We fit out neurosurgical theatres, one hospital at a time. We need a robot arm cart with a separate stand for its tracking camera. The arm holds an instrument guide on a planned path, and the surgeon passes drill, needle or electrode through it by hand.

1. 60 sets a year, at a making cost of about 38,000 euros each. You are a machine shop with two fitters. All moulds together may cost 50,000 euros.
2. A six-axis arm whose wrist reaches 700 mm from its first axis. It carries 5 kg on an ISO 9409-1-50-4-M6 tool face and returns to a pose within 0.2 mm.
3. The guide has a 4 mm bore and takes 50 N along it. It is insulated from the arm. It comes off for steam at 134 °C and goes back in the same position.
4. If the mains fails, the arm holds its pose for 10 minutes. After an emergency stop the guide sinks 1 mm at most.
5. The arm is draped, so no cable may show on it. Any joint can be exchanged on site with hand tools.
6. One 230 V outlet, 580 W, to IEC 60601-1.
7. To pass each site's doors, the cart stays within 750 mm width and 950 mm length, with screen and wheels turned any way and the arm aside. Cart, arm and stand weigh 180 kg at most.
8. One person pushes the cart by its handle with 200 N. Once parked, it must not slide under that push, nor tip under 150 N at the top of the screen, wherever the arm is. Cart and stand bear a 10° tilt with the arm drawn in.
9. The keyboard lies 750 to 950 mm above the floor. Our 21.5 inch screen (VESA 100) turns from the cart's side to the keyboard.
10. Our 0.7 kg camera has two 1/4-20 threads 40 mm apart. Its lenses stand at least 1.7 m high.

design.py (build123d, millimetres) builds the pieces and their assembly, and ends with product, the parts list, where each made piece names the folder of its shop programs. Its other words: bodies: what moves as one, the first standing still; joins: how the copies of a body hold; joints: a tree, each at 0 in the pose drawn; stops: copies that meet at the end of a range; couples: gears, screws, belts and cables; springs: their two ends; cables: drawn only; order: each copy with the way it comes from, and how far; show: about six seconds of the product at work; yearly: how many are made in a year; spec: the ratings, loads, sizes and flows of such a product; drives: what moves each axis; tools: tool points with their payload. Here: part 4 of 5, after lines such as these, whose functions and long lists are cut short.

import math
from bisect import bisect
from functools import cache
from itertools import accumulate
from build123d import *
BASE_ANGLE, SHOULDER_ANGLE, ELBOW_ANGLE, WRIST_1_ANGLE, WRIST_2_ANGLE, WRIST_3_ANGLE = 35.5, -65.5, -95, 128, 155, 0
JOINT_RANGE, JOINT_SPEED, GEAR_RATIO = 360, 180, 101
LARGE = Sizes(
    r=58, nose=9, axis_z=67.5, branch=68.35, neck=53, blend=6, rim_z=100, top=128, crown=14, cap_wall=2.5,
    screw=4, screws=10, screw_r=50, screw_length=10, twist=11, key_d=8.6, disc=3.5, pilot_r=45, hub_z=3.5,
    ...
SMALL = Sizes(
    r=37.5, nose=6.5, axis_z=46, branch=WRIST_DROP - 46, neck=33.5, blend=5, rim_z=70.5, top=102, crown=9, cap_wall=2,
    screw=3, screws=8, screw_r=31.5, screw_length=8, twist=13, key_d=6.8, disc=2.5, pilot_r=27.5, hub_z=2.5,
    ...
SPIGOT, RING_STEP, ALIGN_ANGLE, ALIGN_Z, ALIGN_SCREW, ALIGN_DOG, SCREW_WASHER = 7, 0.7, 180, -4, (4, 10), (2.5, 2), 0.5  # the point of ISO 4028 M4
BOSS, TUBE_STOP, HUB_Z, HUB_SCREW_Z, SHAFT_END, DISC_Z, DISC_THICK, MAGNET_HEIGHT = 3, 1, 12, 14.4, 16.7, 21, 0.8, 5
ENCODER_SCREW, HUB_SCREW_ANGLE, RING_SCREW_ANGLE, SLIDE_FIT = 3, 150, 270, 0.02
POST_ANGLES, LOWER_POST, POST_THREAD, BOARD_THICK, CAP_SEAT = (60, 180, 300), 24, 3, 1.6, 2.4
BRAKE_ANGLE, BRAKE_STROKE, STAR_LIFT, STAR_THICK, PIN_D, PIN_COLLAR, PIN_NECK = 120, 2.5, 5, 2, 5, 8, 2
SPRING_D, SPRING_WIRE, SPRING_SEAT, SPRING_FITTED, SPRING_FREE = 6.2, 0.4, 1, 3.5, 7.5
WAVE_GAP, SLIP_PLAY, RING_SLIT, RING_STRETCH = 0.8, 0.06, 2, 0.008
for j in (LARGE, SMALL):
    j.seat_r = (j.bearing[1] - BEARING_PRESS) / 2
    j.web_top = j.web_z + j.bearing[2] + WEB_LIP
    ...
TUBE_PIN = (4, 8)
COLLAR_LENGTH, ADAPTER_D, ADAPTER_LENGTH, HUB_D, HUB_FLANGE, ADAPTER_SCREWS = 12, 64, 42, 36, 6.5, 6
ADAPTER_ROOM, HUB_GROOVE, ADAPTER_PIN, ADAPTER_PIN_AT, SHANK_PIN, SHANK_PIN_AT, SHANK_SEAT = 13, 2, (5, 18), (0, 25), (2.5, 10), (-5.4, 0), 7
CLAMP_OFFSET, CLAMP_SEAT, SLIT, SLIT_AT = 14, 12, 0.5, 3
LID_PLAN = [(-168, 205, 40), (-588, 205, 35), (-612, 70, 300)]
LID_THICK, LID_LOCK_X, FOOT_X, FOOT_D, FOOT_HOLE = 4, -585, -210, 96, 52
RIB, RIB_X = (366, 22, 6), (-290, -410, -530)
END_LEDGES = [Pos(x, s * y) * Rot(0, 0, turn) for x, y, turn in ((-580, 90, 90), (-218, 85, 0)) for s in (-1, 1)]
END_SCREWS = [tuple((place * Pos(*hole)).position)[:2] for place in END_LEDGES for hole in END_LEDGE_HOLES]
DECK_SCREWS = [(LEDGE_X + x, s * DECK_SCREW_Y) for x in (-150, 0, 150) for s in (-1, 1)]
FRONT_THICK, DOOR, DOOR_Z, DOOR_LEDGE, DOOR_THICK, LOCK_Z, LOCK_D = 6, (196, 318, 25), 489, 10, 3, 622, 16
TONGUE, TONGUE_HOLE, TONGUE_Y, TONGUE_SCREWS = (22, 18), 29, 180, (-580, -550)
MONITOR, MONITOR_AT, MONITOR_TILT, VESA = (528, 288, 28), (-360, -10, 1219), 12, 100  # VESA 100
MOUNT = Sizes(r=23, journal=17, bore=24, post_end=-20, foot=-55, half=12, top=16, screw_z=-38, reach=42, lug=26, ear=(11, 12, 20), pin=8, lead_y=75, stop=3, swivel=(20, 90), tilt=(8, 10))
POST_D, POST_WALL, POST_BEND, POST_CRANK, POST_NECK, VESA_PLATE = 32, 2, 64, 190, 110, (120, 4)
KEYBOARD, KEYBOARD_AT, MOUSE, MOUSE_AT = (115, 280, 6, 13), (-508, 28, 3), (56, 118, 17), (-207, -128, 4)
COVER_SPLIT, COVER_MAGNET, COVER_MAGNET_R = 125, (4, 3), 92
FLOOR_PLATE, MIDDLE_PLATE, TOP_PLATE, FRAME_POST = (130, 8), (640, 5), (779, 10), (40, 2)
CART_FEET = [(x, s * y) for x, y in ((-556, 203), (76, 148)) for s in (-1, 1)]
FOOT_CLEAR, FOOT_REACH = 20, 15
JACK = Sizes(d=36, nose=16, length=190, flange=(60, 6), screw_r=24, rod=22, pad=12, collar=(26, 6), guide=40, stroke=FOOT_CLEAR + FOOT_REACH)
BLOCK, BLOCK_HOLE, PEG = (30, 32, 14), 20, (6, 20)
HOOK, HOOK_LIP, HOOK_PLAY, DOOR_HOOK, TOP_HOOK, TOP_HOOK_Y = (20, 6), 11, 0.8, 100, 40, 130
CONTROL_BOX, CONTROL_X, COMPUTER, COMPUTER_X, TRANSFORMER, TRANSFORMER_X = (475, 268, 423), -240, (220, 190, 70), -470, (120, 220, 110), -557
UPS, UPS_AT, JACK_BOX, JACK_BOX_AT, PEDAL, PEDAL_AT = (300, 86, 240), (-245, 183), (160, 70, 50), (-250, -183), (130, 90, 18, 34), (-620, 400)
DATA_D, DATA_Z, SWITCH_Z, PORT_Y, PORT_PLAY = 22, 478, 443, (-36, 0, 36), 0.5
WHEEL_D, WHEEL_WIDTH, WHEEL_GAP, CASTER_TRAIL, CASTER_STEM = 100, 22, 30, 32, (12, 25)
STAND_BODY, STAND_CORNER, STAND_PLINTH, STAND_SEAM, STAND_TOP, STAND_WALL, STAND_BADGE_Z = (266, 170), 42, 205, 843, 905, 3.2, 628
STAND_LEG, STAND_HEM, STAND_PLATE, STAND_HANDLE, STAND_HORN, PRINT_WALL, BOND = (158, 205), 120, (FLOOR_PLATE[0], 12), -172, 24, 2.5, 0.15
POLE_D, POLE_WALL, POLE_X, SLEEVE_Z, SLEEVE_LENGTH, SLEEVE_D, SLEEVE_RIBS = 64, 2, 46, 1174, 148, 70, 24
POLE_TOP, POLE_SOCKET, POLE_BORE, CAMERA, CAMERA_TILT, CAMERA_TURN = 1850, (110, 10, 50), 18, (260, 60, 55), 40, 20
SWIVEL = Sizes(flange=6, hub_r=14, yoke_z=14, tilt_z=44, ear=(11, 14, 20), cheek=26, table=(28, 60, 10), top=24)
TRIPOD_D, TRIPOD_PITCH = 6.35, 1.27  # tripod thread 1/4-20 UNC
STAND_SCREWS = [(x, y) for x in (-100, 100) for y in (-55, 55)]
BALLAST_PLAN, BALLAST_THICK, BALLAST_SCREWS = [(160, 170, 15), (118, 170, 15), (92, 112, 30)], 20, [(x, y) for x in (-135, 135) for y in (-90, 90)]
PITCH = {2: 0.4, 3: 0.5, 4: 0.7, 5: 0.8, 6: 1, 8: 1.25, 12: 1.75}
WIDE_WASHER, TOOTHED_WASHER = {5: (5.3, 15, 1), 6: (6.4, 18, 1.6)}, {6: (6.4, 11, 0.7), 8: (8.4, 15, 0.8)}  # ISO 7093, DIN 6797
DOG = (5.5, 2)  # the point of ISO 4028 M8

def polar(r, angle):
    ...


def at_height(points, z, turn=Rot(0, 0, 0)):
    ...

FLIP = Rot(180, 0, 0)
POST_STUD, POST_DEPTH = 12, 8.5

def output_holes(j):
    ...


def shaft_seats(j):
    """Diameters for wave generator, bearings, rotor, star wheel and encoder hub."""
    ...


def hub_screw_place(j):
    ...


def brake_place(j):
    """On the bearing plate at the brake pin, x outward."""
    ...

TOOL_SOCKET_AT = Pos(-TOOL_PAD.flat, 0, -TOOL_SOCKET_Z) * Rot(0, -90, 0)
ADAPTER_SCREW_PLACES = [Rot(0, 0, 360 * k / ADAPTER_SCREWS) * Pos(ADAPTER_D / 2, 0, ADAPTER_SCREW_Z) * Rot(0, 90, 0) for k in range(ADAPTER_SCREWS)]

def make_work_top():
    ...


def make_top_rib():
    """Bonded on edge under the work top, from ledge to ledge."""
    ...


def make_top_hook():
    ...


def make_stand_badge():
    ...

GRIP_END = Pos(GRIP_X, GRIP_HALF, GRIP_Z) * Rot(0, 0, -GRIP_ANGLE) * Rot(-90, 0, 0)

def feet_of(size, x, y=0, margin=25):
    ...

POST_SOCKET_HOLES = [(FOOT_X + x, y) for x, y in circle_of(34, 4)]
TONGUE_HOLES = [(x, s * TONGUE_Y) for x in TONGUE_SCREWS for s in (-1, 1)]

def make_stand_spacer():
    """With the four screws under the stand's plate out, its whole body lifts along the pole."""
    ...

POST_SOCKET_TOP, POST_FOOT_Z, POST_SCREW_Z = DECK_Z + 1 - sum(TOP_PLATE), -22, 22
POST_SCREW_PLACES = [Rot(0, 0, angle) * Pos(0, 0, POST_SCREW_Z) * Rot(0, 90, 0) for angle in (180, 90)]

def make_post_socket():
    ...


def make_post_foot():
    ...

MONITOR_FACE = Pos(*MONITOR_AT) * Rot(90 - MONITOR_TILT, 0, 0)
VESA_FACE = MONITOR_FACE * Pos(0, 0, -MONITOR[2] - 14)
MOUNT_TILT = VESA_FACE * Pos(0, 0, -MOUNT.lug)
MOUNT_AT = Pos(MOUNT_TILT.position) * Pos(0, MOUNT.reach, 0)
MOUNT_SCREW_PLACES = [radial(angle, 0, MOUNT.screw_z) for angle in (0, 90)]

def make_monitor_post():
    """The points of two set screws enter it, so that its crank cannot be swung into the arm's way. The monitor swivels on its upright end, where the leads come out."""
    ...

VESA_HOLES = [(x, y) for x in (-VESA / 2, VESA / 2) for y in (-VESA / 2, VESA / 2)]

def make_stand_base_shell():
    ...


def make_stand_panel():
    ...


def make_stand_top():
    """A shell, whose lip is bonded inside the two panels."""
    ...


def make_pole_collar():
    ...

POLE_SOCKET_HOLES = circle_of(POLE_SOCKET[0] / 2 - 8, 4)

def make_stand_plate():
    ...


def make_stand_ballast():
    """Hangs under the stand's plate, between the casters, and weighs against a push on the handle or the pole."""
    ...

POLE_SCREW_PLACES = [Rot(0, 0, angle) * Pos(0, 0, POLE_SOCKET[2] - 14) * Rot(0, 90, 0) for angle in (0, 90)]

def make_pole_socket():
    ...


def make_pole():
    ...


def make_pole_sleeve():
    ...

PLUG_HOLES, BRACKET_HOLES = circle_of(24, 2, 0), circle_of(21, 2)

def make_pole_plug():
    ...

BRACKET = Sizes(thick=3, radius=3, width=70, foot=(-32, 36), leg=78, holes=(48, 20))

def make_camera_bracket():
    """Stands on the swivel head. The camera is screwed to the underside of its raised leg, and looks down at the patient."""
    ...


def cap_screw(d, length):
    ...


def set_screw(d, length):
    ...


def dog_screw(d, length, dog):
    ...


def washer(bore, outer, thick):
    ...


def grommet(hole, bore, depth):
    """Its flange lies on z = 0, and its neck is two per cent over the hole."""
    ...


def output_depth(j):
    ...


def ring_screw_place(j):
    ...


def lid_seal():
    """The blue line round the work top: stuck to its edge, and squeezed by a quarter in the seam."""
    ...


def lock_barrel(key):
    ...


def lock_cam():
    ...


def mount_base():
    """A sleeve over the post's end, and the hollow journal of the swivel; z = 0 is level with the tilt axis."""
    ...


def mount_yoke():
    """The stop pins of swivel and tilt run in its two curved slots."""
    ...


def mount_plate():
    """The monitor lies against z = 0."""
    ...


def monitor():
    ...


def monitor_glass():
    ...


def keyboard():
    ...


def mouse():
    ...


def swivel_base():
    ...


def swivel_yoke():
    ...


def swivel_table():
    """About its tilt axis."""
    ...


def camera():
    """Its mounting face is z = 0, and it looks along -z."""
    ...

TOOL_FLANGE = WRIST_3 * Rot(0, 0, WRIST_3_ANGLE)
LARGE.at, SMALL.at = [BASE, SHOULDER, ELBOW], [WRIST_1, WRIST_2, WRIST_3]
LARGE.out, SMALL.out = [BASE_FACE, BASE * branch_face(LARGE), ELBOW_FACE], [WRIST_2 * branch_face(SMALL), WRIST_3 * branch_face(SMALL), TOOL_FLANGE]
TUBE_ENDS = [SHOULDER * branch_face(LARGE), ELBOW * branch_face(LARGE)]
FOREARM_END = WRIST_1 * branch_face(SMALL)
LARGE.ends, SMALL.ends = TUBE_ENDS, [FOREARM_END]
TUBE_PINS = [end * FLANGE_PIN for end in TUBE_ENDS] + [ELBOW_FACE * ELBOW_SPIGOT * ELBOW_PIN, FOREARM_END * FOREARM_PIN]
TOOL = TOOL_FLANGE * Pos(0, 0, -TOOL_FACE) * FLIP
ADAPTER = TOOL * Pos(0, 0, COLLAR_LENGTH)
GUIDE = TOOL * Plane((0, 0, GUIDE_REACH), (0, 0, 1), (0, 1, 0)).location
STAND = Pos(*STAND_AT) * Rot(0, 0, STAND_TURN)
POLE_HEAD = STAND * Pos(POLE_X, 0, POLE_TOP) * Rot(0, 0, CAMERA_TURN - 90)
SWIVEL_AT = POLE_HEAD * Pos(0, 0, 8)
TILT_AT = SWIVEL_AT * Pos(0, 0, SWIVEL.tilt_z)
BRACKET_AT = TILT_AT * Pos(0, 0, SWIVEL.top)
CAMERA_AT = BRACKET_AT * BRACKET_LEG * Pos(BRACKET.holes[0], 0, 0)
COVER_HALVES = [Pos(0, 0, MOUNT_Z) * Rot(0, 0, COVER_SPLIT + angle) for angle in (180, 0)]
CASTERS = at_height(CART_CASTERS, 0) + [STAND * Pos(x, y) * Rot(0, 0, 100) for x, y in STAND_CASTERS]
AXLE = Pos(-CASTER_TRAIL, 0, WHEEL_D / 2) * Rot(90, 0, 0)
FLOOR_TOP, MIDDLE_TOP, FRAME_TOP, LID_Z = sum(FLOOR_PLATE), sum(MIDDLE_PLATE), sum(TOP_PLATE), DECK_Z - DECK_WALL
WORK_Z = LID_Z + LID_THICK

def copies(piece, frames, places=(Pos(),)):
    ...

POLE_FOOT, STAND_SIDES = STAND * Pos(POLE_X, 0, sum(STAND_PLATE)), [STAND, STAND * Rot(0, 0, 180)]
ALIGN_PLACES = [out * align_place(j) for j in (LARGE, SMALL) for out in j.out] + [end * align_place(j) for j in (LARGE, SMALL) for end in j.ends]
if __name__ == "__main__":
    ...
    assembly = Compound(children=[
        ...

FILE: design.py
        *copies(washer(*WIDE_WASHER[6]), at_height(TONGUE_HOLES, FRAME_TOP + TONGUE[1])),  # Handle washer
        *copies(cap_screw(6, 30), at_height(TONGUE_HOLES, FRAME_TOP + TONGUE[1] + WIDE_WASHER[6][2])),  # Handle screw
        Pos(0, 0, LID_Z) * make_work_top(),  # Work top-1
        Pos(0, 0, LID_Z) * lid_seal(),  # Top seal-1
        *copies(make_top_rib(), [Plane((x - RIB[2] / 2, 0, LID_Z - RIB[1] / 2), (0, 1, 0), (1, 0, 0)).location for x in RIB_X]),  # Top rib
        *copies(make_top_hook(), [Pos(LID_PLAN[0][0] - 3, s * TOP_HOOK_Y, LID_Z) * Rot(0, 0, 90) for s in (-1, 1)]),  # Top hook
        Pos(LID_LOCK_X, 0, WORK_Z) * lock_barrel(True),  # Lid lock-1
        Pos(LID_LOCK_X, 0, LID_Z) * Rot(0, 0, -90) * lock_cam(),  # Lock cam-2
        Pos(*KEYBOARD_AT[:2], WORK_Z) * Rot(0, 0, KEYBOARD_AT[2]) * keyboard(),  # Keyboard-1
        Pos(*MOUSE_AT[:2], WORK_Z) * Rot(0, 0, MOUSE_AT[2]) * mouse(),  # Mouse-1
        Pos(FOOT_X, 0, FRAME_TOP) * make_post_socket(),  # Post socket-1
        *copies(cap_screw(6, 16), at_height(POST_SOCKET_HOLES, FRAME_TOP + 8)),  # Post socket screw
        *copies(dog_screw(8, 12, DOG), [Pos(FOOT_X, 0, FRAME_TOP)], [place * Pos(0, 0, POST_D / 2 + 12 - DOG[1]) for place in POST_SCREW_PLACES]),  # Post set screw
        Pos(FOOT_X, 0, FRAME_TOP + POST_SOCKET_TOP) * make_post_foot(),  # Post foot-1
        Pos() * make_monitor_post(),  # Monitor post-1
        MOUNT_AT * mount_base(),  # Mount base-1
        MOUNT_AT * mount_yoke(),  # Mount yoke-1
        VESA_FACE * FLIP * mount_plate(),  # Mount plate-1
        *copies(set_screw(6, 8), [MOUNT_AT], [place * Pos(0, 0, POST_D / 2 + 8) for place in MOUNT_SCREW_PLACES]),  # Mount set screw
        MONITOR_FACE * monitor(),  # Monitor-1
        MONITOR_FACE * monitor_glass(),  # Monitor glass-1
        *copies(cap_screw(4, 12), [VESA_FACE * FLIP], at_height(VESA_HOLES, VESA_PLATE[1])),  # Monitor screw
        STAND * Pos(0, 0, STAND_PLATE[0]) * make_stand_plate(),  # Stand plate-1
        STAND * Pos(0, 0, STAND_PLATE[0] - BALLAST_THICK) * make_stand_ballast(),  # Stand ballast-1
        *copies(cap_screw(8, 30), [STAND], at_height(BALLAST_SCREWS, STAND_PLATE[0] - BALLAST_THICK, FLIP)),  # Ballast screw
        POLE_FOOT * make_pole_socket(),  # Pole socket-1
        *copies(cap_screw(6, 20), [POLE_FOOT], at_height(POLE_SOCKET_HOLES, POLE_SOCKET[1])),  # Pole socket screw

        *copies(set_screw(8, 10), [POLE_FOOT], [place * Pos(0, 0, POLE_D / 2 + 10) for place in POLE_SCREW_PLACES]),  # Pole set screw
        POLE_FOOT * Pos(0, 0, 4) * make_pole(),  # Pole-1
        *copies(make_stand_spacer(), [STAND], at_height(STAND_SCREWS, sum(STAND_PLATE))),  # Stand spacer
        STAND * make_stand_base_shell(),  # Stand base shell-1
        *copies(washer(*WIDE_WASHER[5]), [STAND], at_height(STAND_SCREWS, STAND_PLINTH)),  # Shell washer
        *copies(cap_screw(5, 12), [STAND], at_height(STAND_SCREWS, STAND_PLINTH + WIDE_WASHER[5][2])),  # Shell screw
        *copies(cap_screw(5, 20), [STAND], at_height(STAND_SCREWS, STAND_PLATE[0], FLIP)),  # Stand screw
        *copies(make_stand_panel(), STAND_SIDES),  # Stand panel
        *copies(make_stand_badge(), STAND_SIDES, [Pos(0, STAND_WALL - STAND_BODY[1] / 2, STAND_BADGE_Z) * Rot(90, 0, 0)]),  # Stand badge
        STAND * make_stand_top(),  # Stand top-1
        STAND * Pos(POLE_X, 0, STAND_TOP) * make_pole_collar(),  # Pole collar-1
        STAND * Pos(POLE_X, 0, SLEEVE_Z) * make_pole_sleeve(),  # Pole sleeve-1
        POLE_HEAD * make_pole_plug(),  # Pole plug-1
        SWIVEL_AT * swivel_base(),  # Swivel base-1
        SWIVEL_AT * swivel_yoke(),  # Swivel yoke-1
        TILT_AT * swivel_table(),  # Swivel table-1
        *copies(cap_screw(6, 16), [SWIVEL_AT], at_height(PLUG_HOLES, SWIVEL.flange)),  # Swivel screw
        BRACKET_AT * make_camera_bracket(),  # Camera bracket-1
        *copies(cap_screw(6, 12), [BRACKET_AT], at_height(BRACKET_HOLES, BRACKET.thick)),  # Bracket screw
        BRACKET_AT * Pos(0, 0, BRACKET.thick) * grommet(POLE_BORE, 5, BRACKET.thick),  # Camera grommet-1
        CAMERA_AT * camera(),  # Stereo camera-1
        *copies(cap_screw(TRIPOD_D, 12.7), [CAMERA_AT], [Pos(0, s * BRACKET.holes[1], BRACKET.thick) for s in (-1, 1)]),  # Camera screw
    ])


# ---------------------------------------------------------------- the product
GREY, BLUE, WHITE, WHITE_PAINT, FRAME_PAINT = "#6a6f73 paint", "#6fb4dc plastic", "#eef0f4 plastic", "#eef0f4 paint", "dark grey paint"
ALU, CAST, STEEL, STAINLESS = "aluminium 6061-T6", "aluminium A356", "mild steel S235", "stainless steel 303"
AXES = ["base", "shoulder", "elbow", "wrist 1", "wrist 2", "wrist 3"]
ANGLES = [BASE_ANGLE, SHOULDER_ANGLE, ELBOW_ANGLE, WRIST_1_ANGLE, WRIST_2_ANGLE, WRIST_3_ANGLE]
LINKS = ["cart", "shoulder link", "upper arm", "forearm", "wrist 1 link", "wrist 2 link", "tool"]
LARGE.name, SMALL.name = "Large", "Small"


def made(name, material, finish, **more):
    return {name: {"folder": name.lower().replace(" ", "_"), "material": material, "finish": finish, **more}}


def bought(name, what, finish=None, grams=None, material=None, threads=None):
    return {name: {key: value for key, value in dict(bought=what, finish=finish, grams=grams, material=material, threads=threads).items() if value}}


def thread(d, start, length, male=False, way=(0, 0, -1), pitch=None):
    return {"male": male, "d": d, "pitch": pitch or PITCH[d], "from": list(start), "to": [a + length * b for a, b in zip(start, way)]}


def xyz(frame, *point):
    return [round(v, 3) for v in (frame * Pos(*point or (0, 0, 0))).position]


def way(frame, *direction):
    return [round(v, 6) for v in (frame * Pos(*direction or (0, 0, 1))).position - frame.position]


def numbered(name, first, count=1):
    return [f"{name}-{first + k}" for k in range(count)]


class Joint:
    """One of the six modules: its sizes, its frames, its bodies and the names of its copies."""

    def __init__(self, k):
        self.k, self.j, self.name = k, (LARGE, SMALL)[k // 3], AXES[k]
        self.at, self.out = self.j.at[k % 3], self.j.out[k % 3]
        self.housing_body, self.output_body = (LINKS[k + 1], LINKS[k]) if k < 2 else (LINKS[k], LINKS[k + 1])
        self.rotor_body, self.brake_body, self.star_body = f"{self.name} rotor", f"{self.name} brake pin", f"{self.name} star wheel"
        self.pin = numbered("Long brake pin" if k < 3 else "Brake pin", k % 3 + 1)
        self.top_parts = self.own("harness plug", 2) + self.common("Magnetic read head") + (self.common("Wrist plug") if k < 3 else [])
        self.lead_parts = [self.common("Lead grommet")] if k < 3 else [numbered("Lead guard", k - 2), numbered("Guard screw", 2 * k - 5, 2)]

    def own(self, name, count=1):
        return numbered(f"{self.j.name} {name}", self.k % 3 * count + 1, count)

    def common(self, name, count=1):
        return numbered(name, self.k * count + 1, count)


JOINTS = [Joint(k) for k in range(6)]
UP, DOWN = [0, 0, 1], [0, 0, -1]


def module_pieces(j, size, bearing, tube_bearing, motor, plugs, clamp, grams):
    seal, coupling = "x".join(map(str, j.seal)), j.screw_length - SCREW_WASHER
    n, gear = j.name, f"hollow strain wave reducer size {size}, ratio {GEAR_RATIO}, hat type with crossed roller bearing"
    return {
        **made(f"{n} housing", CAST, GREY), **made(f"{n} cap", "PC-ABS V0", BLUE), **made(f"{n} cap gasket", "foam", "black rubber"),
        **made(f"{n} slide ring", "PTFE", "grey plastic", flexible=True), **made(f"{n} flat ring", "rubber NBR", "black rubber"), **made(f"{n} output flange", "aluminium 7075-T6", "aluminium"),
        **made(f"{n} wire tube", ALU, "aluminium"), **made(f"{n} motor shaft", "steel C45", "steel"), **made(f"{n} bearing plate", "aluminium 7075-T6", "aluminium"),
        **made(f"{n} star wheel", "stainless steel 420", "stainless steel"), **made(f"{n} drive board", "FR4", "green plastic"),
        **bought(f"{n} circular spline", gear, "steel", grams[0], "steel", [thread(j.screw, (x, y, j.gear_z), output_depth(j), way=UP) for x, y in output_holes(j)]),
        **bought(f"{n} output bearing", gear, "steel", grams[1], "steel"), **bought(f"{n} flexspline", gear, "steel", grams[2], "steel"), **bought(f"{n} wave generator", gear, "steel", grams[3], "steel"),
        **bought(f"{n} stator", motor, "copper", grams[4], "steel"), **bought(f"{n} rotor", motor, "blackened steel", grams[5], "steel"),
        **bought(f"{n} bearing inner ring", bearing), **bought(f"{n} bearing outer ring", bearing),
        **bought(f"{n} wave washer", f"wave spring washer for a {j.bearing[1]} mm bearing, {j.preload} N at {WAVE_GAP} mm", "steel", None, "spring steel"),
        **{f"{n} {seat} ring": {"bought": f"flat snap ring for a {size} mm {seat}, {j.snap.thick} thick", "finish": "blackened steel", "material": "spring steel", "flexible": True} for seat, size in zip(("shaft", "bore"), j.bearing)},
        **bought(f"{n} disc spring", clamp, "blackened steel", None, "spring steel"),
        f"{n} circlip": {"bought": f"circlip DIN 471 {shaft_seats(j).star}x{j.circlip[1]}", "finish": "blackened steel", "material": "spring steel", "flexible": True},
        **bought(f"{n} shaft seal", f"radial shaft seal {seal}, NBR", "black rubber", None, "rubber NBR"), **made(f"{n} encoder hub", ALU, "aluminium"),
        **bought(f"{n} tube bearing inner ring", tube_bearing, "steel", None, "bearing steel 100Cr6"), **bought(f"{n} tube bearing outer ring", tube_bearing, "steel", None, "bearing steel 100Cr6"),
        **bought(f"{n} code disc", f"reflective encoder disc {2 * j.code_r} mm with absolute code track", "chrome", None, "aluminium"),
        **bought(f"{n} magnet ring", f"absolute encoder magnet ring {2 * j.magnet_r:g} mm on a set-screw hub", "blackened steel", None, "steel",
                 [thread(ENCODER_SCREW, (*polar(j.magnet_r, RING_SCREW_ANGLE), j.tube_top - MAGNET_HEIGHT / 2), j.magnet_r - j.tube[0] / 2, way=(*polar(-1, RING_SCREW_ANGLE), 0))]),
        **bought(f"{n} harness plug", plugs[0], "white plastic", 2, "PA6"), **bought(f"{n} motor plug", plugs[1], "white plastic", 1.5, "PA6"),
        **bought(f"{n} cap post", f"hexagon spacer M3x{j.upper_post} male-female", "brass", None, "brass", [thread(3, (0, 0, 0), 6, True), thread(3, (0, 0, j.upper_post), min(j.upper_post - 1, 8))]),
        **bought(f"{n} gear screw", f"ISO4762 M{j.screw}x{j.gear_screw_length}"), **bought(f"{n} output screw", f"ISO4762 M{j.screw}x{j.output_screw_length}"),
        **bought(f"{n} coupling screw", f"hexagon screw M{j.screw}x{j.screw_length} 10.9 with captive washer, ISO 10644", "zinc steel", None, "steel", [thread(j.screw, (0, 0, 0), coupling, True)])}


def case_threads(size, d, depth):
    return [thread(d, (x, y, 0), depth, way=UP) for x, y in feet_of(size, 0)]


SOLENOID_NAME, CASTER_NAME = "push solenoid 48 V with foot, 2.5 mm stroke, 10 W to pull in and 1 W to hold", "twin-wheel swivel castor 100 mm with brake, M12x25 stem, 100 kg"
STOP_NAME, LOCK_NAME, MONITOR_NAME = "emergency stop button 22 mm, two normally closed contacts 24 V 2 A", "cam lock 16 mm", "medical monitor 21.5 inch 230 V 35 W"
WRIST_PLUG_NAME, SWIVEL_NAME = "Molex Pico-Lock 4-pole keyed side-entry header with plug, pitch 2, 5.5 A", "pan and tilt head with hollow axis, torque hinges of 1 Nm (pan) and 2 Nm (tilt) and its own end stops"
JACK_NAME = f"electric linear actuator with flange, rubber foot and preloaded rod guides of at most {SLIDE_FIT} mm play, 24 V 1.5 A, 1000 N, {JACK.stroke} mm stroke, 8 mm/s, self-locking, with end switches and Hall feedback"
MOUNT_NAME = "monitor mount VESA 100 for a 32 mm post, with hollow axis, torque hinges of 2 Nm (swivel) and 6 Nm (tilt) and its own end stops"
A4 = "stainless steel 316"
PIECES = {
    **module_pieces(LARGE, 25, "BEARING 6805", "sealed thin ball bearing 6703-2RS, 17x23x4", "frameless brushless motor 94 mm, 48 V 17 A peak, 0.127 Nm/A, 1.2 Nm rated",
                    ("JST VH 4-pole keyed side-entry header with plug, 10 A", "MR30 3-pole keyed header with plug, 15 A, 30 A peak"),
                    "five nested ball-bearing disc springs 34.6 x 22.4 x 0.5, 590 N as fitted", (500, 450, 90, 190, 470, 170)),
    **module_pieces(SMALL, 14, "BEARING 6803", "sealed thin ball bearing 6700-2RS, 10x15x4", "frameless brushless motor 54 mm, 48 V 4.5 A peak, 0.10 Nm/A, 0.18 Nm rated",
                    (WRIST_PLUG_NAME, "Molex Nano-Fit 3-pole keyed header with plug, pitch 2.5, 6.5 A"),
                    "two nested ball-bearing disc springs 23.7 x 14.3 x 0.4, 160 N as fitted", (130, 160, 25, 50, 120, 40)),
    **bought("Wrist plug", WRIST_PLUG_NAME, "white plastic", 2, "PA6"), **bought("Hub screw", "ISO4026 M3x3"), **bought("Ring screw", "ISO4026 M3x3"), **bought("Tube pin", f"ISO2338 {TUBE_PIN[0]}x{TUBE_PIN[1]}"),
    **bought("Alignment screw", "set screw with dog point ISO 4028 M4x10", "blackened steel", None, "steel", [thread(ALIGN_SCREW[0], (0, 0, 0), ALIGN_SCREW[1] - ALIGN_DOG[1], True)]),
    **made("Long brake pin", "stainless steel 420", "stainless steel"), **made("Brake pin", "stainless steel 420", "stainless steel"), **made("Brake spring", "spring steel", "steel"),
    **bought("Brake solenoid", SOLENOID_NAME, "zinc steel", 9, "steel"), **bought("Solenoid plunger", SOLENOID_NAME, "steel", 2, "steel"), **bought("Solenoid screw", "ISO4762 M2x5"),
    **made("Lead guard", "PA12", "white plastic"), **bought("Guard screw", "ISO4762 M2x5"),
    **bought("Board post", f"hexagon spacer M3x{LOWER_POST} male-female, stud {POST_STUD}", "brass", None, "brass", [thread(3, (0, 0, 0), POST_STUD, True), thread(3, (0, 0, LOWER_POST), 8)]),
    **bought("Lead grommet", "split silicone grommet for a 15 mm hole", "black rubber", 1, "silicone"), **bought("Cap screw", "ISO4762 M3x6"), **bought("Brake plug", "JST PH 2-pole keyed header with plug, 2 A", "white plastic", 0.5, "PA6"),
    **bought("Optical read head", "reflective optical encoder chip 3.3 V, absolute over one turn, 17 bit, serial output", "black plastic", 0.1, "PA6"), **bought("Magnetic read head", "off-axis absolute magnetic encoder chip 3.3 V", "black plastic", 0.1, "PA6"),
    **made("Base bracket", ALU, "aluminium"), **bought("Base bolt", "ISO4762 M8x25"), **bought("Base dowel", "ISO2338 8x18"),
    **made("Tube flange", ALU, "aluminium"), **made("Upper arm tube", ALU, "aluminium"), **made("Elbow counterpart", CAST, GREY), **made("Forearm tube", ALU, "aluminium"),
    **made("Forearm flange", ALU, "aluminium"), **made("Tool flange", ALU, "aluminium"), **bought("Tool module", "potted tool module, 48 V to 24 V 0.6 A, RS-485 in and out", "black plastic", 18, "PA6"),
    **bought("Tool socket", "M8 8-pin tool socket 24 V 0.6 A with cap", "nickel", 6, "brass", [thread(8, (0, 0, 0), 10, True, pitch=1)]), **bought("Tool dowel", "zirconia ceramic dowel pin 6 m6 x 24, insulating", "white plastic", 4, "ceramic"),
    **made("Drape collar", "acetal (POM)", WHITE), **made("Adapter hub", STAINLESS, "stainless steel"), **bought("Tool bolt", "insulating socket cap screw M6x25, glass-filled polyamide, 3 kN", "#d9cfb4 plastic", None, "PA6-GF30", [thread(6, (0, 0, 0), 25, True)]), **made("Adapter", STAINLESS, "stainless steel"),
    **bought("Adapter screw", "stainless set screw with cone point ISO 4027 M4x14 A4", "stainless steel", None, A4, [thread(4, (0, 0, 0), 12.5, True)]), **made("Guide shank", STAINLESS, "stainless steel"),
    **bought("Shank screw", "ISO4762 M6x80", "stainless steel", None, A4), **bought("Adapter pin", f"ISO2338 {ADAPTER_PIN[0]}x{ADAPTER_PIN[1]}", "stainless steel", None, A4), **bought("Shank pin", f"ISO2338 {SHANK_PIN[0]}x{SHANK_PIN[1]}", "stainless steel", None, A4),
    **made("Marker plate", A4, "#dfe2e8 steel"), **bought("Marker screw", "stainless countersunk socket screw M2x5 A4", "stainless steel", None, A4, [thread(2, (0, 0, -1), 4, True)]),
    **made("Guide head", STAINLESS, "stainless steel", threads=[thread(4, (SLIT_AT, CLAMP_OFFSET, 0), 16, way=(-1, 0, 0))]), **made("Guide bush", "stainless steel 420", "#70747a steel"),
    **made("Thumb screw", STAINLESS, "stainless steel", threads=[thread(4, (0, 0, -2), 16, True)]),
    **made("Floor plate", STEEL, FRAME_PAINT), **made("Middle plate", STEEL, FRAME_PAINT), **made("Top plate", STEEL, FRAME_PAINT), **made("Frame post", STEEL, FRAME_PAINT),
    **bought("Caster stem", CASTER_NAME, "zinc steel", 110, "steel", [thread(12, (0, 0, FLOOR_PLATE[0]), CASTER_STEM[1], True, UP)]), **bought("Caster fork", CASTER_NAME, "#d8dadd plastic", 220, "PA6-GF30"), **bought("Caster wheels", CASTER_NAME, "#70747a plastic", 300, "PA6"),
    **bought("Caster nut", "nylon-insert nut DIN 985 M12", "zinc steel", 17, "steel", [thread(12, (0, 0, 12), 12)]),
    **bought("Jack case", JACK_NAME, "aluminium", 700, "aluminium"), **bought("Jack foot", JACK_NAME, "stainless steel", 300, "steel"), **bought("Jack screw", "ISO4762 M5x12"),
    **bought("Jack controller", "synchronising control unit for four actuators, 230 V 150 W in, 24 V 6 A out, with a contact for feet down", "grey plastic", 700, "ABS", case_threads(JACK_BOX, 6, 12)),
    **bought("Backup supply", "medical online UPS 230 V 700 W, LiFePO4 battery 150 Wh with protection and thermistor, alarm, remote on/off", "grey paint", 7500, "steel", case_threads(UPS, 6, 12)), **bought("Unit screw", "ISO4762 M6x16"),
    **bought("USB socket", "USB-A panel socket M22, 5 V 1 A", "nickel", 20, "brass", [thread(DATA_D, (0, 0, 0), 24, True, pitch=1)]),
    **bought("Network socket", "RJ45 panel socket M22 with 4 kV network isolator", "nickel", 25, "brass", [thread(DATA_D, (0, 0, 0), 24, True, pitch=1)]),
    **bought("Data socket nut", "panel nut M22x1", "nickel", 5, "brass", [thread(DATA_D, (0, 0, 4), 4, pitch=1)]),
    **bought("Jack switch", "rocker switch 16 mm, up-off-down, momentary, 24 V 1 A", "black plastic", 12, "PA6", [thread(LOCK_D, (0, 0, 0), 24, True, pitch=1)]),
    **bought("Power button", "push button 16 mm, momentary, 24 V 1 A", "stainless steel", 15, "steel", [thread(LOCK_D, (0, 0, 0), 24, True, pitch=1)]),
    **bought("Pedal socket", "push-pull panel socket M16 with plug, four poles, 24 V 1 A", "nickel", 30, "brass", [thread(LOCK_D, (0, 0, 0), 18, True, pitch=1)]),
    **bought("Pedal switch", "medical foot switch IPX8, hold-to-run, two channels, 24 V 1 A", "#6fb4dc plastic", 300, "PA6"),
    **bought("Control box", "arm control box 230 V 350 W: 48 V supply with a 10 A limit, safety board, braking resistor, fan", "grey paint", 15000, "steel", case_threads(CONTROL_BOX, 6, 12)), **bought("Control box screw", "ISO4762 M6x16"),
    **bought("Computer", "fanless planning computer 230 V 120 W", "black paint", 2600, "aluminium", case_threads(COMPUTER, 4, 10)), **bought("Computer screw", "ISO4762 M4x10"),
    **bought("Transformer", "medical isolating transformer 230 V 600 VA in a case, with thermal fuse, earth terminal and five earthed outlets", "grey paint", 5600, "steel", case_threads(TRANSFORMER, 6, 12)), **bought("Transformer screw", "ISO4762 M6x35"),
    **made("Cart ballast", STEEL, FRAME_PAINT),
    **bought("Bonding washer", "toothed lock washer DIN 6797 A8.4", "zinc steel", 0.7, "steel"), **bought("Cover magnet", f"MAGNET {COVER_MAGNET[0]}x{COVER_MAGNET[1]}"),
    **bought("Earth lug", "ring terminal M6 for earth wire 1.5 mm2", "tin", 2, "copper"), **bought("Earth washer", "toothed lock washer DIN 6797 A6.4", "zinc steel", 0.3, "steel"), **bought("Earth screw", "ISO4762 M6x10"),
    **bought("Harness grommet", "split strain-relief grommet for a 30 mm hole", "black rubber", 9, "rubber"), **made("Arm seat", ALU, "aluminium"), **bought("Seat bolt", "ISO4762 M8x25"), **made("Base cover", "PA12", WHITE_PAINT),
    **made("Right panel", "ABS V0", WHITE), **made("Left panel", "ABS V0", WHITE), **made("Rear panel", "ABS V0", WHITE), **made("Front panel", "ABS V0", WHITE), **made("Door", "ABS V0", WHITE), **made("Cart badge", "ABS", WHITE),
    **bought("Mains inlet", "IEC C14 inlet 230 V with switch, 4 A fuses, filter and insulating boot", "black plastic", 70, "PA6"), **bought("Inlet screw", "ISO4762 M3x10"), **bought("Inlet nut", "ISO4032 M3"),
    **bought("Fan", "axial fan 120 x 25, 230 V 14 W, 100 m3/h, impedance protected", "black plastic", 330, "PBT-GF30"), **bought("Fan screw", "ISO4762 M4x35"), **bought("Fan nut", "ISO10511 M4"),
    **made("Top rib", "ABS", WHITE), **bought("Top seal", "self-adhesive silicone sealing strip 2 mm, by the metre", "#6fb4dc rubber", None, "silicone"), **bought("Stop bezel", "round bezel plate for a 22 mm button", WHITE, None, "ABS"),
    **made("Door hook", "ABS", WHITE), **made("Top hook", "ABS", WHITE),
    **bought("Door lock", LOCK_NAME, "chrome", 20, "zinc", [thread(LOCK_D, (0, 0, 0), 16, True, pitch=1)]), **bought("Lid lock", LOCK_NAME + " with key", "chrome", 26, "zinc", [thread(LOCK_D, (0, 0, 0), 16, True, pitch=1)]),
    **bought("Lock cam", "cam and nut of a 16 mm cam lock", "zinc steel", 10, "steel", [thread(LOCK_D, (0, 0, 0), 5, pitch=1)]), **made("Rating plate", "aluminium 5052-H32", "aluminium"),
    **bought("Camera socket", "push-pull panel socket M16 with plug, 12 V 1 A and data", "nickel", 30, "brass", [thread(LOCK_D, (0, 0, 0), 18, True, pitch=1)]),
    **bought("Socket nut", "panel nut M16x1", "nickel", 3, "brass", [thread(LOCK_D, (0, 0, 4), 4, pitch=1)]),
    **made("Panel block", "ABS", WHITE), **bought("Panel peg", f"ISO2338 {PEG[0]}x{PEG[1]}"), **bought("Panel washer", "large washer ISO 7093 M5", "zinc steel", 1.2, "steel"), **bought("Panel screw", "ISO4762 M5x20"),
    **made("Deck spacer", ALU, "aluminium"), **made("Deck shell", "ABS V0", WHITE), **made("Deck ledge", "ABS", WHITE), **made("End ledge", "ABS", WHITE), **bought("Deck screw", "ISO10642 M4x40"),
    **bought("Stop button", STOP_NAME, "#b5202c plastic", 20, "PA6", [thread(22, (0, 0, 0), 16, True, pitch=1)]), **bought("Stop contacts", STOP_NAME.replace("button", "contact block and nut"), "black plastic", 30, "PA6", [thread(22, (0, 0, 0), 13, pitch=1)]),
    **made("Right horn", "PA12", WHITE_PAINT), **made("Left horn", "PA12", WHITE_PAINT), **made("Grip", "aluminium 6063-T6", "#6fb4dc paint"), **bought("Handle washer", "large washer ISO 7093 M6", "zinc steel", 2.8, "steel"), **bought("Handle screw", "ISO4762 M6x30"), **made("Work top", "ABS V0", WHITE),
    **bought("Keyboard", "wireless keyboard with its own cells", "#dfe2e8 plastic", 300, "ABS"), **bought("Mouse", "wireless mouse with its own cells", WHITE, 90, "ABS"),
    **made("Post socket", ALU, "aluminium"), **bought("Post socket screw", "ISO4762 M6x16"), **bought("Post set screw", "set screw with dog point ISO 4028 M8x12", "blackened steel", 3, "steel", [thread(8, (0, 0, 0), 12 - DOG[1], True)]), **made("Post foot", ALU, "aluminium"),
    **made("Monitor post", STEEL, WHITE_PAINT), **bought("Mount yoke", MOUNT_NAME, WHITE_PAINT, None, "aluminium"), **bought("Mount plate", MOUNT_NAME, WHITE_PAINT, None, "aluminium"), **bought("Mount set screw", "ISO4026 M6x8"),
    **bought("Mount base", MOUNT_NAME, WHITE_PAINT, None, "aluminium", [thread(6, xyz(place, 0, 0, MOUNT.r), MOUNT.r - POST_D / 2, way=way(place, 0, 0, -1)) for place in MOUNT_SCREW_PLACES]),
    **bought("Monitor", MONITOR_NAME, WHITE, 3600, "ABS", [thread(4, (x, y, -MONITOR[2] - 14), 10, way=UP) for x, y in VESA_HOLES]), **bought("Monitor glass", MONITOR_NAME, "#14161c plastic", 700, "glass"), **bought("Monitor screw", "ISO4762 M4x12"),
    **made("Stand plate", STEEL, FRAME_PAINT), **made("Stand ballast", STEEL, FRAME_PAINT), **bought("Ballast screw", "ISO4762 M8x30"),
    **made("Pole socket", ALU, "aluminium"), **bought("Pole socket screw", "ISO4762 M6x20"), **bought("Pole set screw", "ISO4026 M8x10"), **made("Pole", "aluminium 6063-T6", WHITE_PAINT),
    **made("Stand spacer", ALU, "aluminium"), **made("Stand base shell", "ABS", WHITE), **bought("Shell washer", "large washer ISO 7093 M5", "zinc steel", 1.2, "steel"), **bought("Shell screw", "ISO4762 M5x12"),
    **bought("Stand screw", "ISO4762 M5x20"), **made("Stand panel", "ABS", WHITE), **made("Stand badge", "ABS", WHITE),
    **made("Stand top", "PA12", WHITE_PAINT), **made("Pole collar", "PA12", WHITE_PAINT), **made("Pole sleeve", ALU, "#2f6fd0 paint"), **made("Pole plug", ALU, "aluminium"),
    **bought("Swivel base", SWIVEL_NAME, "black paint", None, "aluminium"), **bought("Swivel yoke", SWIVEL_NAME, "black paint", None, "aluminium"), **bought("Swivel screw", "ISO4762 M6x16"),
    **bought("Swivel table", SWIVEL_NAME, "black paint", None, "aluminium", [thread(6, (x, y, SWIVEL.top), SWIVEL.table[2]) for x, y in BRACKET_HOLES]),
    **made("Camera bracket", "aluminium 5052-H32", WHITE_PAINT), **bought("Bracket screw", "ISO4762 M6x12"), **bought("Camera grommet", "strain-relief grommet for an 18 mm hole", "black rubber", 2, "rubber"),
    **bought("Camera screw", "socket cap screw 1/4-20 UNC x 1/2 inch", "stainless steel", 5, "steel", [thread(TRIPOD_D, (0, 0, 0), 12.7, True, pitch=TRIPOD_PITCH)]),
    **bought("Stereo camera", "stereo tracking camera 12 V 6 W", WHITE, 700, "aluminium", [thread(TRIPOD_D, (0, s * BRACKET.holes[1], 0), 11, pitch=TRIPOD_PITCH) for s in (-1, 1)]),
}

GUIDE_COPIES = ["Adapter-1", "Guide shank-1", "Marker plate-1", "Guide head-1", "Shank screw-1", "Guide bush-1", "Thumb screw-1", "Adapter pin-1", *numbered("Shank pin", 1, 2), *numbered("Marker screw", 1, 2)]
bodies = {name: [] for name in LINKS}
bodies["upper arm"] += ["Upper arm tube-1", *numbered("Tube flange", 1, 2), *numbered("Large flat ring", 4, 2), *numbered("Large slide ring", 4, 2), *numbered("Alignment screw", 7, 2), *numbered("Tube pin", 1, 2),
                        *numbered("Large coupling screw", 3 * LARGE.screws + 1, 2 * LARGE.screws)]
bodies["forearm"] += ["Elbow counterpart-1", "Forearm tube-1", "Forearm flange-1", "Small flat ring-4", "Small slide ring-4", "Alignment screw-9", *numbered("Tube pin", 3, 2), *numbered("Small coupling screw", 3 * SMALL.screws + 1, SMALL.screws)]
bodies["tool"] += ["Tool flange-1", "Tool module-1", "Tool socket-1", "Tool dowel-1", "Drape collar-1", "Adapter hub-1", *numbered("Tool bolt", 1, 4), *numbered("Adapter screw", 1, ADAPTER_SCREWS), *GUIDE_COPIES]
# The ranges are the controller's, a full turn each way; its planning keeps the links clear of each other, the cart and the stand.
joints, side_joints, joins, couples, drives, stops, springs = [], [], [], [], [], [], []
for m, angle in zip(JOINTS, ANGLES):
    j, own, common = m.j, m.own, m.common
    heads = own("motor plug") + common("Brake plug") + common("Optical read head") + m.top_parts
    bodies[m.housing_body] += [copy for name in ("housing", "cap", "cap gasket", "slide ring", "flat ring", "bearing plate", "drive board", "output bearing", "flexspline", "stator", "wave washer", "bore ring") for copy in own(name)]
    bodies[m.housing_body] += own("bearing outer ring", 2) + own("cap post", 3) + own("gear screw", j.gear_screws) + common("Brake spring") + common("Brake solenoid") + common("Solenoid screw", 2) + common("Board post", 3) + common("Cap screw", 3) + sum(m.lead_parts, []) + heads
    bodies[m.output_body] += own("output flange") + own("wire tube") + own("circular spline") + own("magnet ring") + own("output screw", j.output_screws) + own("coupling screw", j.screws)
    bodies[m.output_body] += own("shaft seal") + own("tube bearing inner ring") + common("Ring screw") + common("Alignment screw")
    bodies[m.rotor_body] = own("motor shaft") + own("rotor") + own("wave generator") + own("disc spring") + own("circlip") + own("shaft ring") + own("code disc") + own("bearing inner ring", 2)
    bodies[m.rotor_body] += own("encoder hub") + own("tube bearing outer ring") + common("Hub screw")
    bodies[m.star_body] = own("star wheel")
    bodies[m.brake_body] = m.pin + common("Solenoid plunger")
    sense = -1 if m.k < 2 else 1  # base and shoulder turn their own housings
    joints.append({"name": m.name, "type": "hinge", "on": LINKS[m.k], "moves": LINKS[m.k + 1], "at": xyz(m.at, 0, 0, j.race_z + 5), "axis": way(m.at), "range": [-JOINT_RANGE - angle, JOINT_RANGE - angle]})
    side_joints.append({"name": m.rotor_body, "type": "hinge", "on": m.housing_body, "moves": m.rotor_body, "at": xyz(m.at, 0, 0, j.stack[0]), "axis": way(m.at)})
    side_joints.append({"name": f"{m.name} slip", "type": "hinge", "on": m.rotor_body, "moves": m.star_body, "at": xyz(m.at, 0, 0, j.plate_top + STAR_LIFT + 1), "axis": way(m.at), "holds_by": own("disc spring") + own("star wheel")})
    side_joints.append({"name": f"{m.name} brake", "type": "slide", "on": m.housing_body, "moves": m.brake_body, "at": xyz(m.at * brake_place(j)), "axis": way(m.at), "range": [0, BRAKE_STROKE],
                        "holds_by": common("Brake solenoid") + common("Solenoid plunger")})
    stops += [{"joint": f"{m.name} brake", "at": end, "between": common("Solenoid plunger") + common("Brake solenoid")} for end in (0, BRAKE_STROKE)]
    springs.append({"copy": common("Brake spring")[0], "from": [m.housing_body, xyz(m.at * brake_place(j), 0, 0, -SPRING_SEAT)], "to": [m.brake_body, xyz(m.at * brake_place(j), 0, 0, SPRING_FITTED - SPRING_SEAT)]})
    couples.append({"follows": m.rotor_body, "drive": m.name, "ratio": sense * GEAR_RATIO, "between": own("wave generator") + own("circular spline"), "unit": True})
    drives.append({"joint": m.name, "by": own("stator") + own("rotor"), "rated": j.rated, "peak": j.peak, "speed": JOINT_SPEED, "brake": True})
    shaft, tube = own("motor shaft"), own("wire tube")
    joins += [own("stator") + own("housing") + ["glue"], own("rotor") + shaft + ["glue"], own("code disc") + own("encoder hub") + ["glue"], tube + own("output flange") + ["press"],
              own("shaft seal") + own("output flange") + ["press"], own("tube bearing outer ring") + own("encoder hub") + ["press"], own("tube bearing inner ring") + tube + ["press"],
              own("wave generator") + shaft + ["press"], m.pin + common("Solenoid plunger") + ["glue"], *[m.lead_parts[0] + own("bearing plate") + ["press"]] * (j is LARGE),
              *[[copy, *shaft, "press"] for copy in own("bearing inner ring", 2)], own("bearing outer ring", 2)[:1] + own("housing") + ["press"],
              *[[copy, *own("drive board"), "solder"] for copy in heads]]
for k, caster in enumerate(CASTERS, 1):
    bodies[f"caster {k}"], bodies[f"wheels {k}"] = [f"Caster fork-{k}"], [f"Caster wheels-{k}"]
    side_joints.append({"name": f"caster {k} swivel", "type": "hinge", "on": "cart", "moves": f"caster {k}", "at": xyz(caster, 0, 0, FLOOR_PLATE[0] - 15), "axis": UP})
    side_joints.append({"name": f"caster {k} roll", "type": "hinge", "on": f"caster {k}", "moves": f"wheels {k}", "at": xyz(caster * AXLE), "axis": way(caster * AXLE)})
FEET = [f"foot {k}" for k in range(1, len(CART_FEET) + 1)]
for k, (name, place) in enumerate(zip(FEET, CART_FEET), 1):
    bodies[name], jack = [f"Jack foot-{k}"], [f"Jack case-{k}", f"Jack foot-{k}"]
    side_joints.append({"name": name, "type": "slide", "on": "cart", "moves": name, "at": [*place, FLOOR_PLATE[0]], "axis": UP, "range": [-FOOT_REACH, FOOT_CLEAR], "holds_by": jack})
    stops += [{"joint": name, "at": end, "between": jack} for end in (-FOOT_REACH, FOOT_CLEAR)]
    drives.append({"joint": name, "by": jack, "rated": 1000, "peak": 1000, "speed": 8, "brake": True})
# The monitor swivels from the cart's right side to the keyboard, away from the arm.
bodies["monitor yoke"], bodies["monitor"] = ["Mount yoke-1"], ["Mount plate-1", "Monitor-1", "Monitor glass-1", *numbered("Monitor screw", 1, 4)]
side_joints += [
    {"name": "monitor swivel", "type": "hinge", "on": "cart", "moves": "monitor yoke", "at": xyz(MOUNT_AT), "axis": UP, "range": [-MOUNT.swivel[1], 0], "holds_by": ["Mount base-1", "Mount yoke-1"]},
    {"name": "monitor tilt", "type": "hinge", "on": "monitor yoke", "moves": "monitor", "at": xyz(MOUNT_TILT), "axis": [1, 0, 0], "range": [-MOUNT.tilt[1], MONITOR_TILT], "holds_by": ["Mount yoke-1", "Mount plate-1"]}]
stops += [{"joint": joint["name"], "at": end, "between": joint["holds_by"]} for joint in side_joints[-2:] for end in joint["range"]]
bodies["camera yoke"], bodies["camera"] = ["Swivel yoke-1"], ["Swivel table-1", "Camera bracket-1", *numbered("Bracket screw", 1, 2), "Camera grommet-1", "Stereo camera-1", *numbered("Camera screw", 1, 2)]
side_joints += [
    {"name": "camera pan", "type": "hinge", "on": "cart", "moves": "camera yoke", "at": xyz(SWIVEL_AT, 0, 0, SWIVEL.yoke_z + 3), "axis": UP, "range": [-90, 90], "holds_by": ["Swivel base-1", "Swivel yoke-1"]},
    {"name": "camera tilt", "type": "hinge", "on": "camera yoke", "moves": "camera", "at": xyz(TILT_AT), "axis": way(TILT_AT, 0, 1, 0), "range": [-35, 25], "holds_by": ["Swivel yoke-1", "Swivel table-1"]}]

PANELS = ["Right panel-1", "Left panel-1", "Rear panel-1", "Front panel-1"]


def panel_blocks(k):
    """Its lower pair and its upper pair."""
    return numbered("Panel block", 2 * k + 1, 2) + numbered("Panel block", 2 * k + 9, 2)

joins += [
    *[[post, plate, "weld"] for post in numbered("Frame post", 1, 4) for plate in ("Floor plate-1", "Middle plate-1", "Top plate-1")],  # MIG fillets
    *[["Work top-1", ledge, "rests"] for ledge in numbered("End ledge", 1, len(END_LEDGES))],
    *[[copy, panel, "glue"] for k, panel in enumerate(PANELS) for copy in panel_blocks(k)],
    *[[f"Panel peg-{k}", f"Panel block-{k + 8}", "glue"] for k in range(1, 5)], ["Door hook-1", "Door-1", "glue"], ["Top hook-1", "Work top-1", "glue"], ["Top hook-2", "Work top-1", "glue"],
    ["Cart badge-1", PANELS[0], "glue"], ["Cart badge-2", PANELS[1], "glue"], ["Rating plate-1", PANELS[3], "glue"], ["Grip-1", "Right horn-1", "glue"], ["Grip-1", "Left horn-1", "glue"],
    *[join for ledge in numbered("Deck ledge", 1, 2) for join in ([ledge, "Deck shell-1", "glue"], ["Work top-1", ledge, "rests"])], ["Keyboard-1", "Work top-1", "rests"], ["Mouse-1", "Work top-1", "rests"], ["Post foot-1", "Post socket-1", "rests"],
    *[[copy, "Work top-1", "glue"] for copy in ["Top seal-1", *numbered("Top rib", 1, len(RIB_X))]], *[[half, "Arm seat-1", "rests"] for half in numbered("Base cover", 1, 2)],
    *[[f"Cover magnet-{k + 1}", f"Base cover-{k // 2 + 1}", "glue"] for k in range(4)], ["Cover magnet-1", "Cover magnet-4", "magnet"], ["Cover magnet-2", "Cover magnet-3", "magnet"],
    *[[f"Tube pin-{k + 1}", ("Upper arm tube-1", "Forearm tube-1")[k // 2], "press"] for k in range(4)], ["Adapter pin-1", "Adapter hub-1", "press"], ["Shank pin-1", "Adapter-1", "press"], *[[pin, "Guide shank-1", "press"] for pin in numbered("Shank pin", 1, 2)],
    ["Base dowel-1", "Arm seat-1", "press"], ["Base dowel-2", "Arm seat-1", "press"], ["Tool dowel-1", "Tool flange-1", "press"], ["Harness grommet-1", "Middle plate-1", "press"], ["Camera grommet-1", "Camera bracket-1", "press"],
    ["Tube flange-1", "Upper arm tube-1", "glue"], ["Tube flange-2", "Upper arm tube-1", "glue"], ["Elbow counterpart-1", "Forearm tube-1", "glue"], ["Forearm flange-1", "Forearm tube-1", "glue"],
    ["Tool module-1", "Tool flange-1", "glue"], ["Guide head-1", "Guide bush-1", "clamp"],
    *[[f"Stand panel-{k}", other, "glue"] for k in (1, 2) for other in (f"Stand badge-{k}", "Stand base shell-1", "Stand top-1")], ["Stand panel-1", "Stand panel-2", "glue"],
    ["Pole collar-1", "Stand top-1", "glue"], ["Pole sleeve-1", "Pole-1", "glue"], ["Pole plug-1", "Pole-1", "glue"]]


# ---------------------------------------------------------------- order of assembly; every screw in the arm gets medium thread locker
def put(names, start=None, travel=None, **more):
    return {"put": [names] if isinstance(names, str) else names, **({"from": list(start), "travel": travel} if start else {}), **more}


def group(name, steps, start, travel, **more):
    """Built aside, then put in as one."""
    return [{"group": name, "steps": steps}, put("@" + name, start, travel, **more)]


def module_steps(m):
    j, own, common, back, front = m.j, m.own, m.common, way(m.at), way(m.at, 0, 0, -1)
    bearings = list(zip(own("bearing inner ring", 2), own("bearing outer ring", 2)))
    return [
        put(own("housing")), put(list(bearings[0]), front, 40), put(own("bore ring"), front, 40), put(own("stator"), back, j.top),
        *group(f"{m.name} shaft", [put(own("motor shaft")), put(own("rotor"), back, j.top)], back, j.top), put(own("shaft ring"), front, 40),
        put(list(bearings[1]), back, j.top), put(own("wave washer"), back, j.top), put(own("bearing plate"), back, j.top), *[put(names, back, 70) for names in m.lead_parts], put(common("Board post", 3), back, j.top),
        put(own("circular spline") + own("output bearing") + own("flexspline") + own("wave generator"), front, 50), put(own("gear screw", j.gear_screws), front, 50),
        *group(f"{m.name} output", [put(own("output flange")), put(own("wire tube"), back, 20), put(own("shaft seal"), back, j.top)], front, j.top), put(own("output screw", j.output_screws), front, 25),
        put(common("Brake spring"), back, 70), put(m.pin, back, 70), put(own("star wheel"), back, 70), put(own("disc spring"), back, 70), put(own("circlip"), back, 70),
        put(common("Brake solenoid") + common("Solenoid plunger"), back, 70), put(common("Solenoid screw", 2), back, 70),
        *group(f"{m.name} encoder", [put(own("encoder hub")), put(own("tube bearing inner ring") + own("tube bearing outer ring"), back, 10), put(own("code disc"), back, 10)], back, 50),
        put(common("Hub screw"), way(m.at * hub_screw_place(j)), 45),
        *group(f"{m.name} electronics", [put(own("drive board")), put(m.top_parts, back, 10),
                                         put(own("motor plug") + common("Brake plug") + common("Optical read head"), front, 10)], back, 50),
        put(own("cap post", 3), back, 40), put(own("magnet ring"), back, 30), put(common("Ring screw"), way(m.out * ring_screw_place(j)), 6)]


def cap_steps(m):
    """A cap is closed once both leads are plugged in under it."""
    return [put(m.own("cap gasket"), way(m.at), 70), put(m.own("cap"), way(m.at), 70), put(m.common("Cap screw", 3), way(m.at), 25)]


def aligned(k):
    """After the twist, and before the coupling screws are tightened."""
    return put(f"Alignment screw-{k}", way(ALIGN_PLACES[k - 1]), 20)


def pinned(*numbers):
    return [put(f"Tube pin-{k}", way(TUBE_PINS[k - 1]), 12) for k in numbers]


def twisted(frame, j, sense):
    """The keyhole coupling's twist."""
    return {"at": xyz(frame), "axis": way(frame), "angle": sense * j.twist}


def coupling_screws(m):
    return put(m.own("coupling screw", m.j.screws), way(m.out), 15)


def rings(m):
    """Once its screws are tight, a coupling is covered."""
    return [put(m.own(name), in_place="opened") for name in ("slide ring", "flat ring")]


def tube_screws(k):
    return put(numbered("Large coupling screw", (3 + k) * LARGE.screws + 1, LARGE.screws), way(TUBE_ENDS[k]), 15)


def panel_screws(first, start, travel):
    return [put(numbered(name, first, 2), start, travel) for name in ("Panel washer", "Panel screw")]


def panel_steps(k, outward, fittings):
    """A side panel is pushed in low and lifted onto its pegs; the end panels' upper screws are reached with a side panel off."""
    name, steps = PANELS[k][:-2].lower(), [put(PANELS[k]), put(panel_blocks(k), [-v for v in outward], 20), *fittings]
    if k < 2:
        return [*group(name, [*steps, put(numbered("Panel peg", 2 * k + 1, 2), UP, 25)], None, None, path=[[0, 0, BLOCK[2] - PEG[1] - 1], [160 * v for v in outward]]), *panel_screws(2 * k + 1, DOWN, 30)]
    return [*group(name, steps, outward, 160), *panel_screws(2 * k + 1, DOWN, 30), *panel_screws(2 * k + 5, UP, 180)]


def casters(first):
    return [put([f"Caster {part}-{k}" for part in ("stem", "fork", "wheels")], DOWN, 35) for k in range(first, first + 4)] + [put(numbered("Caster nut", first, 4), UP, 25)]


def cover_steps(k):
    half = COVER_HALVES[k - 1]
    return group(f"cover half {k}", [put(f"Base cover-{k}"), put(numbered("Cover magnet", 2 * k - 1, 2), way(half, 0, -1, 0), 5)], None, None, path=[[0, 0, 18], way(half, 0, 110, 0)])


FORE, AFT, RIGHT, LEFT = [1, 0, 0], [-1, 0, 0], [0, -1, 0], [0, 1, 0]
cart_order = [
    put("Floor plate-1"), put(numbered("Frame post", 1, 4), UP, 20), put("Middle plate-1", UP, 160), put("Top plate-1", UP, 20),
    *casters(1),
    put("Arm seat-1", UP, 20), put(numbered("Bonding washer", 1, 4), DOWN, 10), put(numbered("Seat bolt", 1, 4), DOWN, 30), put(numbered("Base dowel", 1, 2), UP, 20),
    put("Control box-1", path=[[0, 0, 25], [0, -400, 0]]), put(numbered("Control box screw", 1, 4), DOWN, 20),
    put("Computer-1", AFT, 300), put(numbered("Computer screw", 1, 4), UP, 15), put("Transformer-1", AFT, 160), put("Cart ballast-1", DOWN, 20), put(numbered("Transformer screw", 1, 4), DOWN, 40),
    *[put(numbered(name, 1, 2), UP, 15) for name in ("Earth washer", "Earth lug", "Earth screw")], put("Harness grommet-1", UP, 15),
    put("Jack controller-1", RIGHT, 120), put("Backup supply-1", LEFT, 120), put(numbered("Unit screw", 1, 8), DOWN, 20),
    *[put([f"Jack case-{k}", f"Jack foot-{k}"], UP, FLOOR_TOP + 10) for k in range(1, 5)], *[put(numbered("Jack screw", 4 * k + 1, 4), UP, JACK.length + 20) for k in range(4)],
    put("Post socket-1", UP, 35), put(numbered("Post socket screw", 1, 4), UP, 45),
    *panel_steps(0, RIGHT, [put("Cart badge-1", LEFT, 10)]), *panel_steps(1, LEFT, [put("Cart badge-2", RIGHT, 10)]),
    *panel_steps(2, AFT, [put("Mains inlet-1", AFT, 45), put(numbered("Inlet screw", 1, 2), AFT, 15), put(numbered("Inlet nut", 1, 2), FORE, 10),
                          put([*numbered("USB socket", 1, 2), "Network socket-1", "Jack switch-1", "Pedal socket-1", "Power button-1"], AFT, 30), put(numbered("Data socket nut", 1, 3) + numbered("Socket nut", 2, 3), FORE, 30),
                          put("Fan-1", FORE, 10), put(numbered("Fan screw", 1, 4), AFT, 40), put(numbered("Fan nut", 1, 4), FORE, 10)]),
    *panel_steps(3, FORE, [put(["Door-1", "Rating plate-1"], FORE, 10), put(["Door lock-1", "Camera socket-1"], FORE, 25), put(["Lock cam-1", "Socket nut-1", "Door hook-1"], AFT, 20)]),
    put(numbered("Deck spacer", 1, len(DECK_SCREWS)), UP, 10),
    *group("deck", [put("Deck shell-1"), put(numbered("Deck ledge", 1, 2), DOWN, 160), put("Stop bezel-1", UP, 10), put("Stop button-1", UP, 25), put("Stop contacts-1", DOWN, 25)], UP, 230), put(numbered("Deck screw", 1, len(DECK_SCREWS)), UP, 45),
    *group("handle", [put("Grip-1"), put("Left horn-1", way(GRIP_END), 25), put("Right horn-1", [v * s for v, s in zip(way(GRIP_END), (1, -1, 1))], 25)], AFT, 120), put(numbered("Handle washer", 1, 4), UP, 50), put(numbered("Handle screw", 1, 4), UP, 50),
    put("Post foot-1", UP, 10), put("Monitor post-1", UP, 80), put("Post set screw-1", path=[[-150, 0, 0], [0, 0, 60]]), put("Post set screw-2", path=[[0, 100, 0], [0, 0, 60]]),
    put(numbered("Deck spacer", len(DECK_SCREWS) + 1, len(END_SCREWS)), UP, 50), put(numbered("End ledge", 1, len(END_LEDGES)), UP, 20), put(numbered("Deck screw", len(DECK_SCREWS) + 1, len(END_SCREWS)), UP, 45),
    put(["Mount base-1", "Mount yoke-1", "Mount plate-1"], UP, 45), *[put(f"Mount set screw-{k}", way(place), 15) for k, place in enumerate(MOUNT_SCREW_PLACES, 1)],
    put(["Monitor-1", "Monitor glass-1"], way(VESA_FACE), 20), put(numbered("Monitor screw", 1, 4), way(VESA_FACE, 0, 0, -1), 15),
    *group("work top", [put("Work top-1"), put("Lid lock-1", UP, 20), put(["Lock cam-2", "Top hook-1", "Top hook-2", *numbered("Top rib", 1, len(RIB_X))], DOWN, 20), put("Top seal-1", UP, 10)], None, None,
           turn={"at": [LID_PLAN[0][0], 0, LID_Z], "axis": LEFT, "angle": 8}, path=[[-14, 0, 2], [0, 0, 40]]),
    put(["Keyboard-1", "Mouse-1"], UP, 20), put("Pedal switch-1", UP, 20),
    put("Base bracket-1", UP, 20), put(numbered("Bonding washer", 5, 4), UP, 20), put(numbered("Base bolt", 1, 4), UP, 40), *cover_steps(1)]
base, shoulder, elbow, wrist_1, wrist_2, wrist_3 = JOINTS
arm_order = [
    coupling_screws(base), *group("base joint", module_steps(base), way(base.out), 15, turn=twisted(base.out, LARGE, -1)), aligned(1),
    coupling_screws(shoulder), *group("shoulder joint", module_steps(shoulder), way(shoulder.out), 15, turn=twisted(shoulder.out, LARGE, -1)), aligned(2),
    tube_screws(0), *group("upper arm tube", [put("Upper arm tube-1"), *[put(f"Tube flange-{k + 1}", way(end, 0, 0, -1), 30) for k, end in enumerate(TUBE_ENDS)], *pinned(1, 2)], way(TUBE_ENDS[0]), 15, turn=twisted(TUBE_ENDS[0], LARGE, -1)), aligned(7),
    *group("elbow joint", [*module_steps(elbow), tube_screws(1)], way(TUBE_ENDS[1], 0, 0, -1), 15, turn=twisted(TUBE_ENDS[1], LARGE, 1)), aligned(8),
    *group("forearm tube", [put("Elbow counterpart-1"), put("Forearm tube-1", way(FOREARM_END, 0, 0, -1), 30), put("Forearm flange-1", way(FOREARM_END, 0, 0, -1), 30), *pinned(3, 4), coupling_screws(elbow)], way(elbow.out, 0, 0, -1), 15, turn=twisted(elbow.out, LARGE, 1)), aligned(3),
    *group("wrist 1 joint", [*module_steps(wrist_1), put(numbered("Small coupling screw", 3 * SMALL.screws + 1, SMALL.screws), way(FOREARM_END), 15)], way(FOREARM_END, 0, 0, -1), 15, turn=twisted(FOREARM_END, SMALL, 1)), aligned(9),
    *group("wrist 2 joint", [*module_steps(wrist_2), coupling_screws(wrist_1)], way(wrist_1.out, 0, 0, -1), 15, turn=twisted(wrist_1.out, SMALL, 1)), aligned(4),
    *group("wrist 3 joint", [*module_steps(wrist_3), coupling_screws(wrist_2)], way(wrist_2.out, 0, 0, -1), 15, turn=twisted(wrist_2.out, SMALL, 1)), aligned(5),
    *group("tool flange", [put("Tool flange-1"), put("Tool module-1", way(TOOL_FLANGE), 30), put("Tool socket-1", way(TOOL_FLANGE * TOOL_SOCKET_AT), 15), put("Tool dowel-1", way(TOOL), 15), coupling_screws(wrist_3)], way(TOOL), 15, turn=twisted(wrist_3.out, SMALL, 1)), aligned(6),
    *[step for m in JOINTS for step in rings(m) + cap_steps(m)], *[put([*numbered(f"Large {name}", 4, 2), f"Small {name}-4"], in_place="opened") for name in ("slide ring", "flat ring")], *cover_steps(2),
    put("Drape collar-1", way(TOOL), 25), *group("hub", [put("Adapter hub-1"), put("Adapter pin-1", way(TOOL), 35)], way(TOOL), 15), put(numbered("Tool bolt", 1, 4), way(TOOL), 60),
    *group("guide", [put("Adapter-1"), put("Shank pin-1", way(TOOL), 15), put("Guide shank-1", way(TOOL), 15), put("Shank pin-2", way(TOOL), 15),
                     put("Guide head-1", way(TOOL), 10), put("Shank screw-1", way(TOOL, 0, 0, -1), 120), put("Marker plate-1", way(TOOL, 1, 0, 0), 5),
                     put(numbered("Marker screw", 1, 2), way(TOOL, 1, 0, 0), 10), put("Guide bush-1", way(GUIDE), 45), put("Thumb screw-1", way(TOOL), 30)], way(TOOL), 40),
    *[put(f"Adapter screw-{k}", way(ADAPTER * place), 20) for k, place in enumerate(ADAPTER_SCREW_PLACES, 1)]]
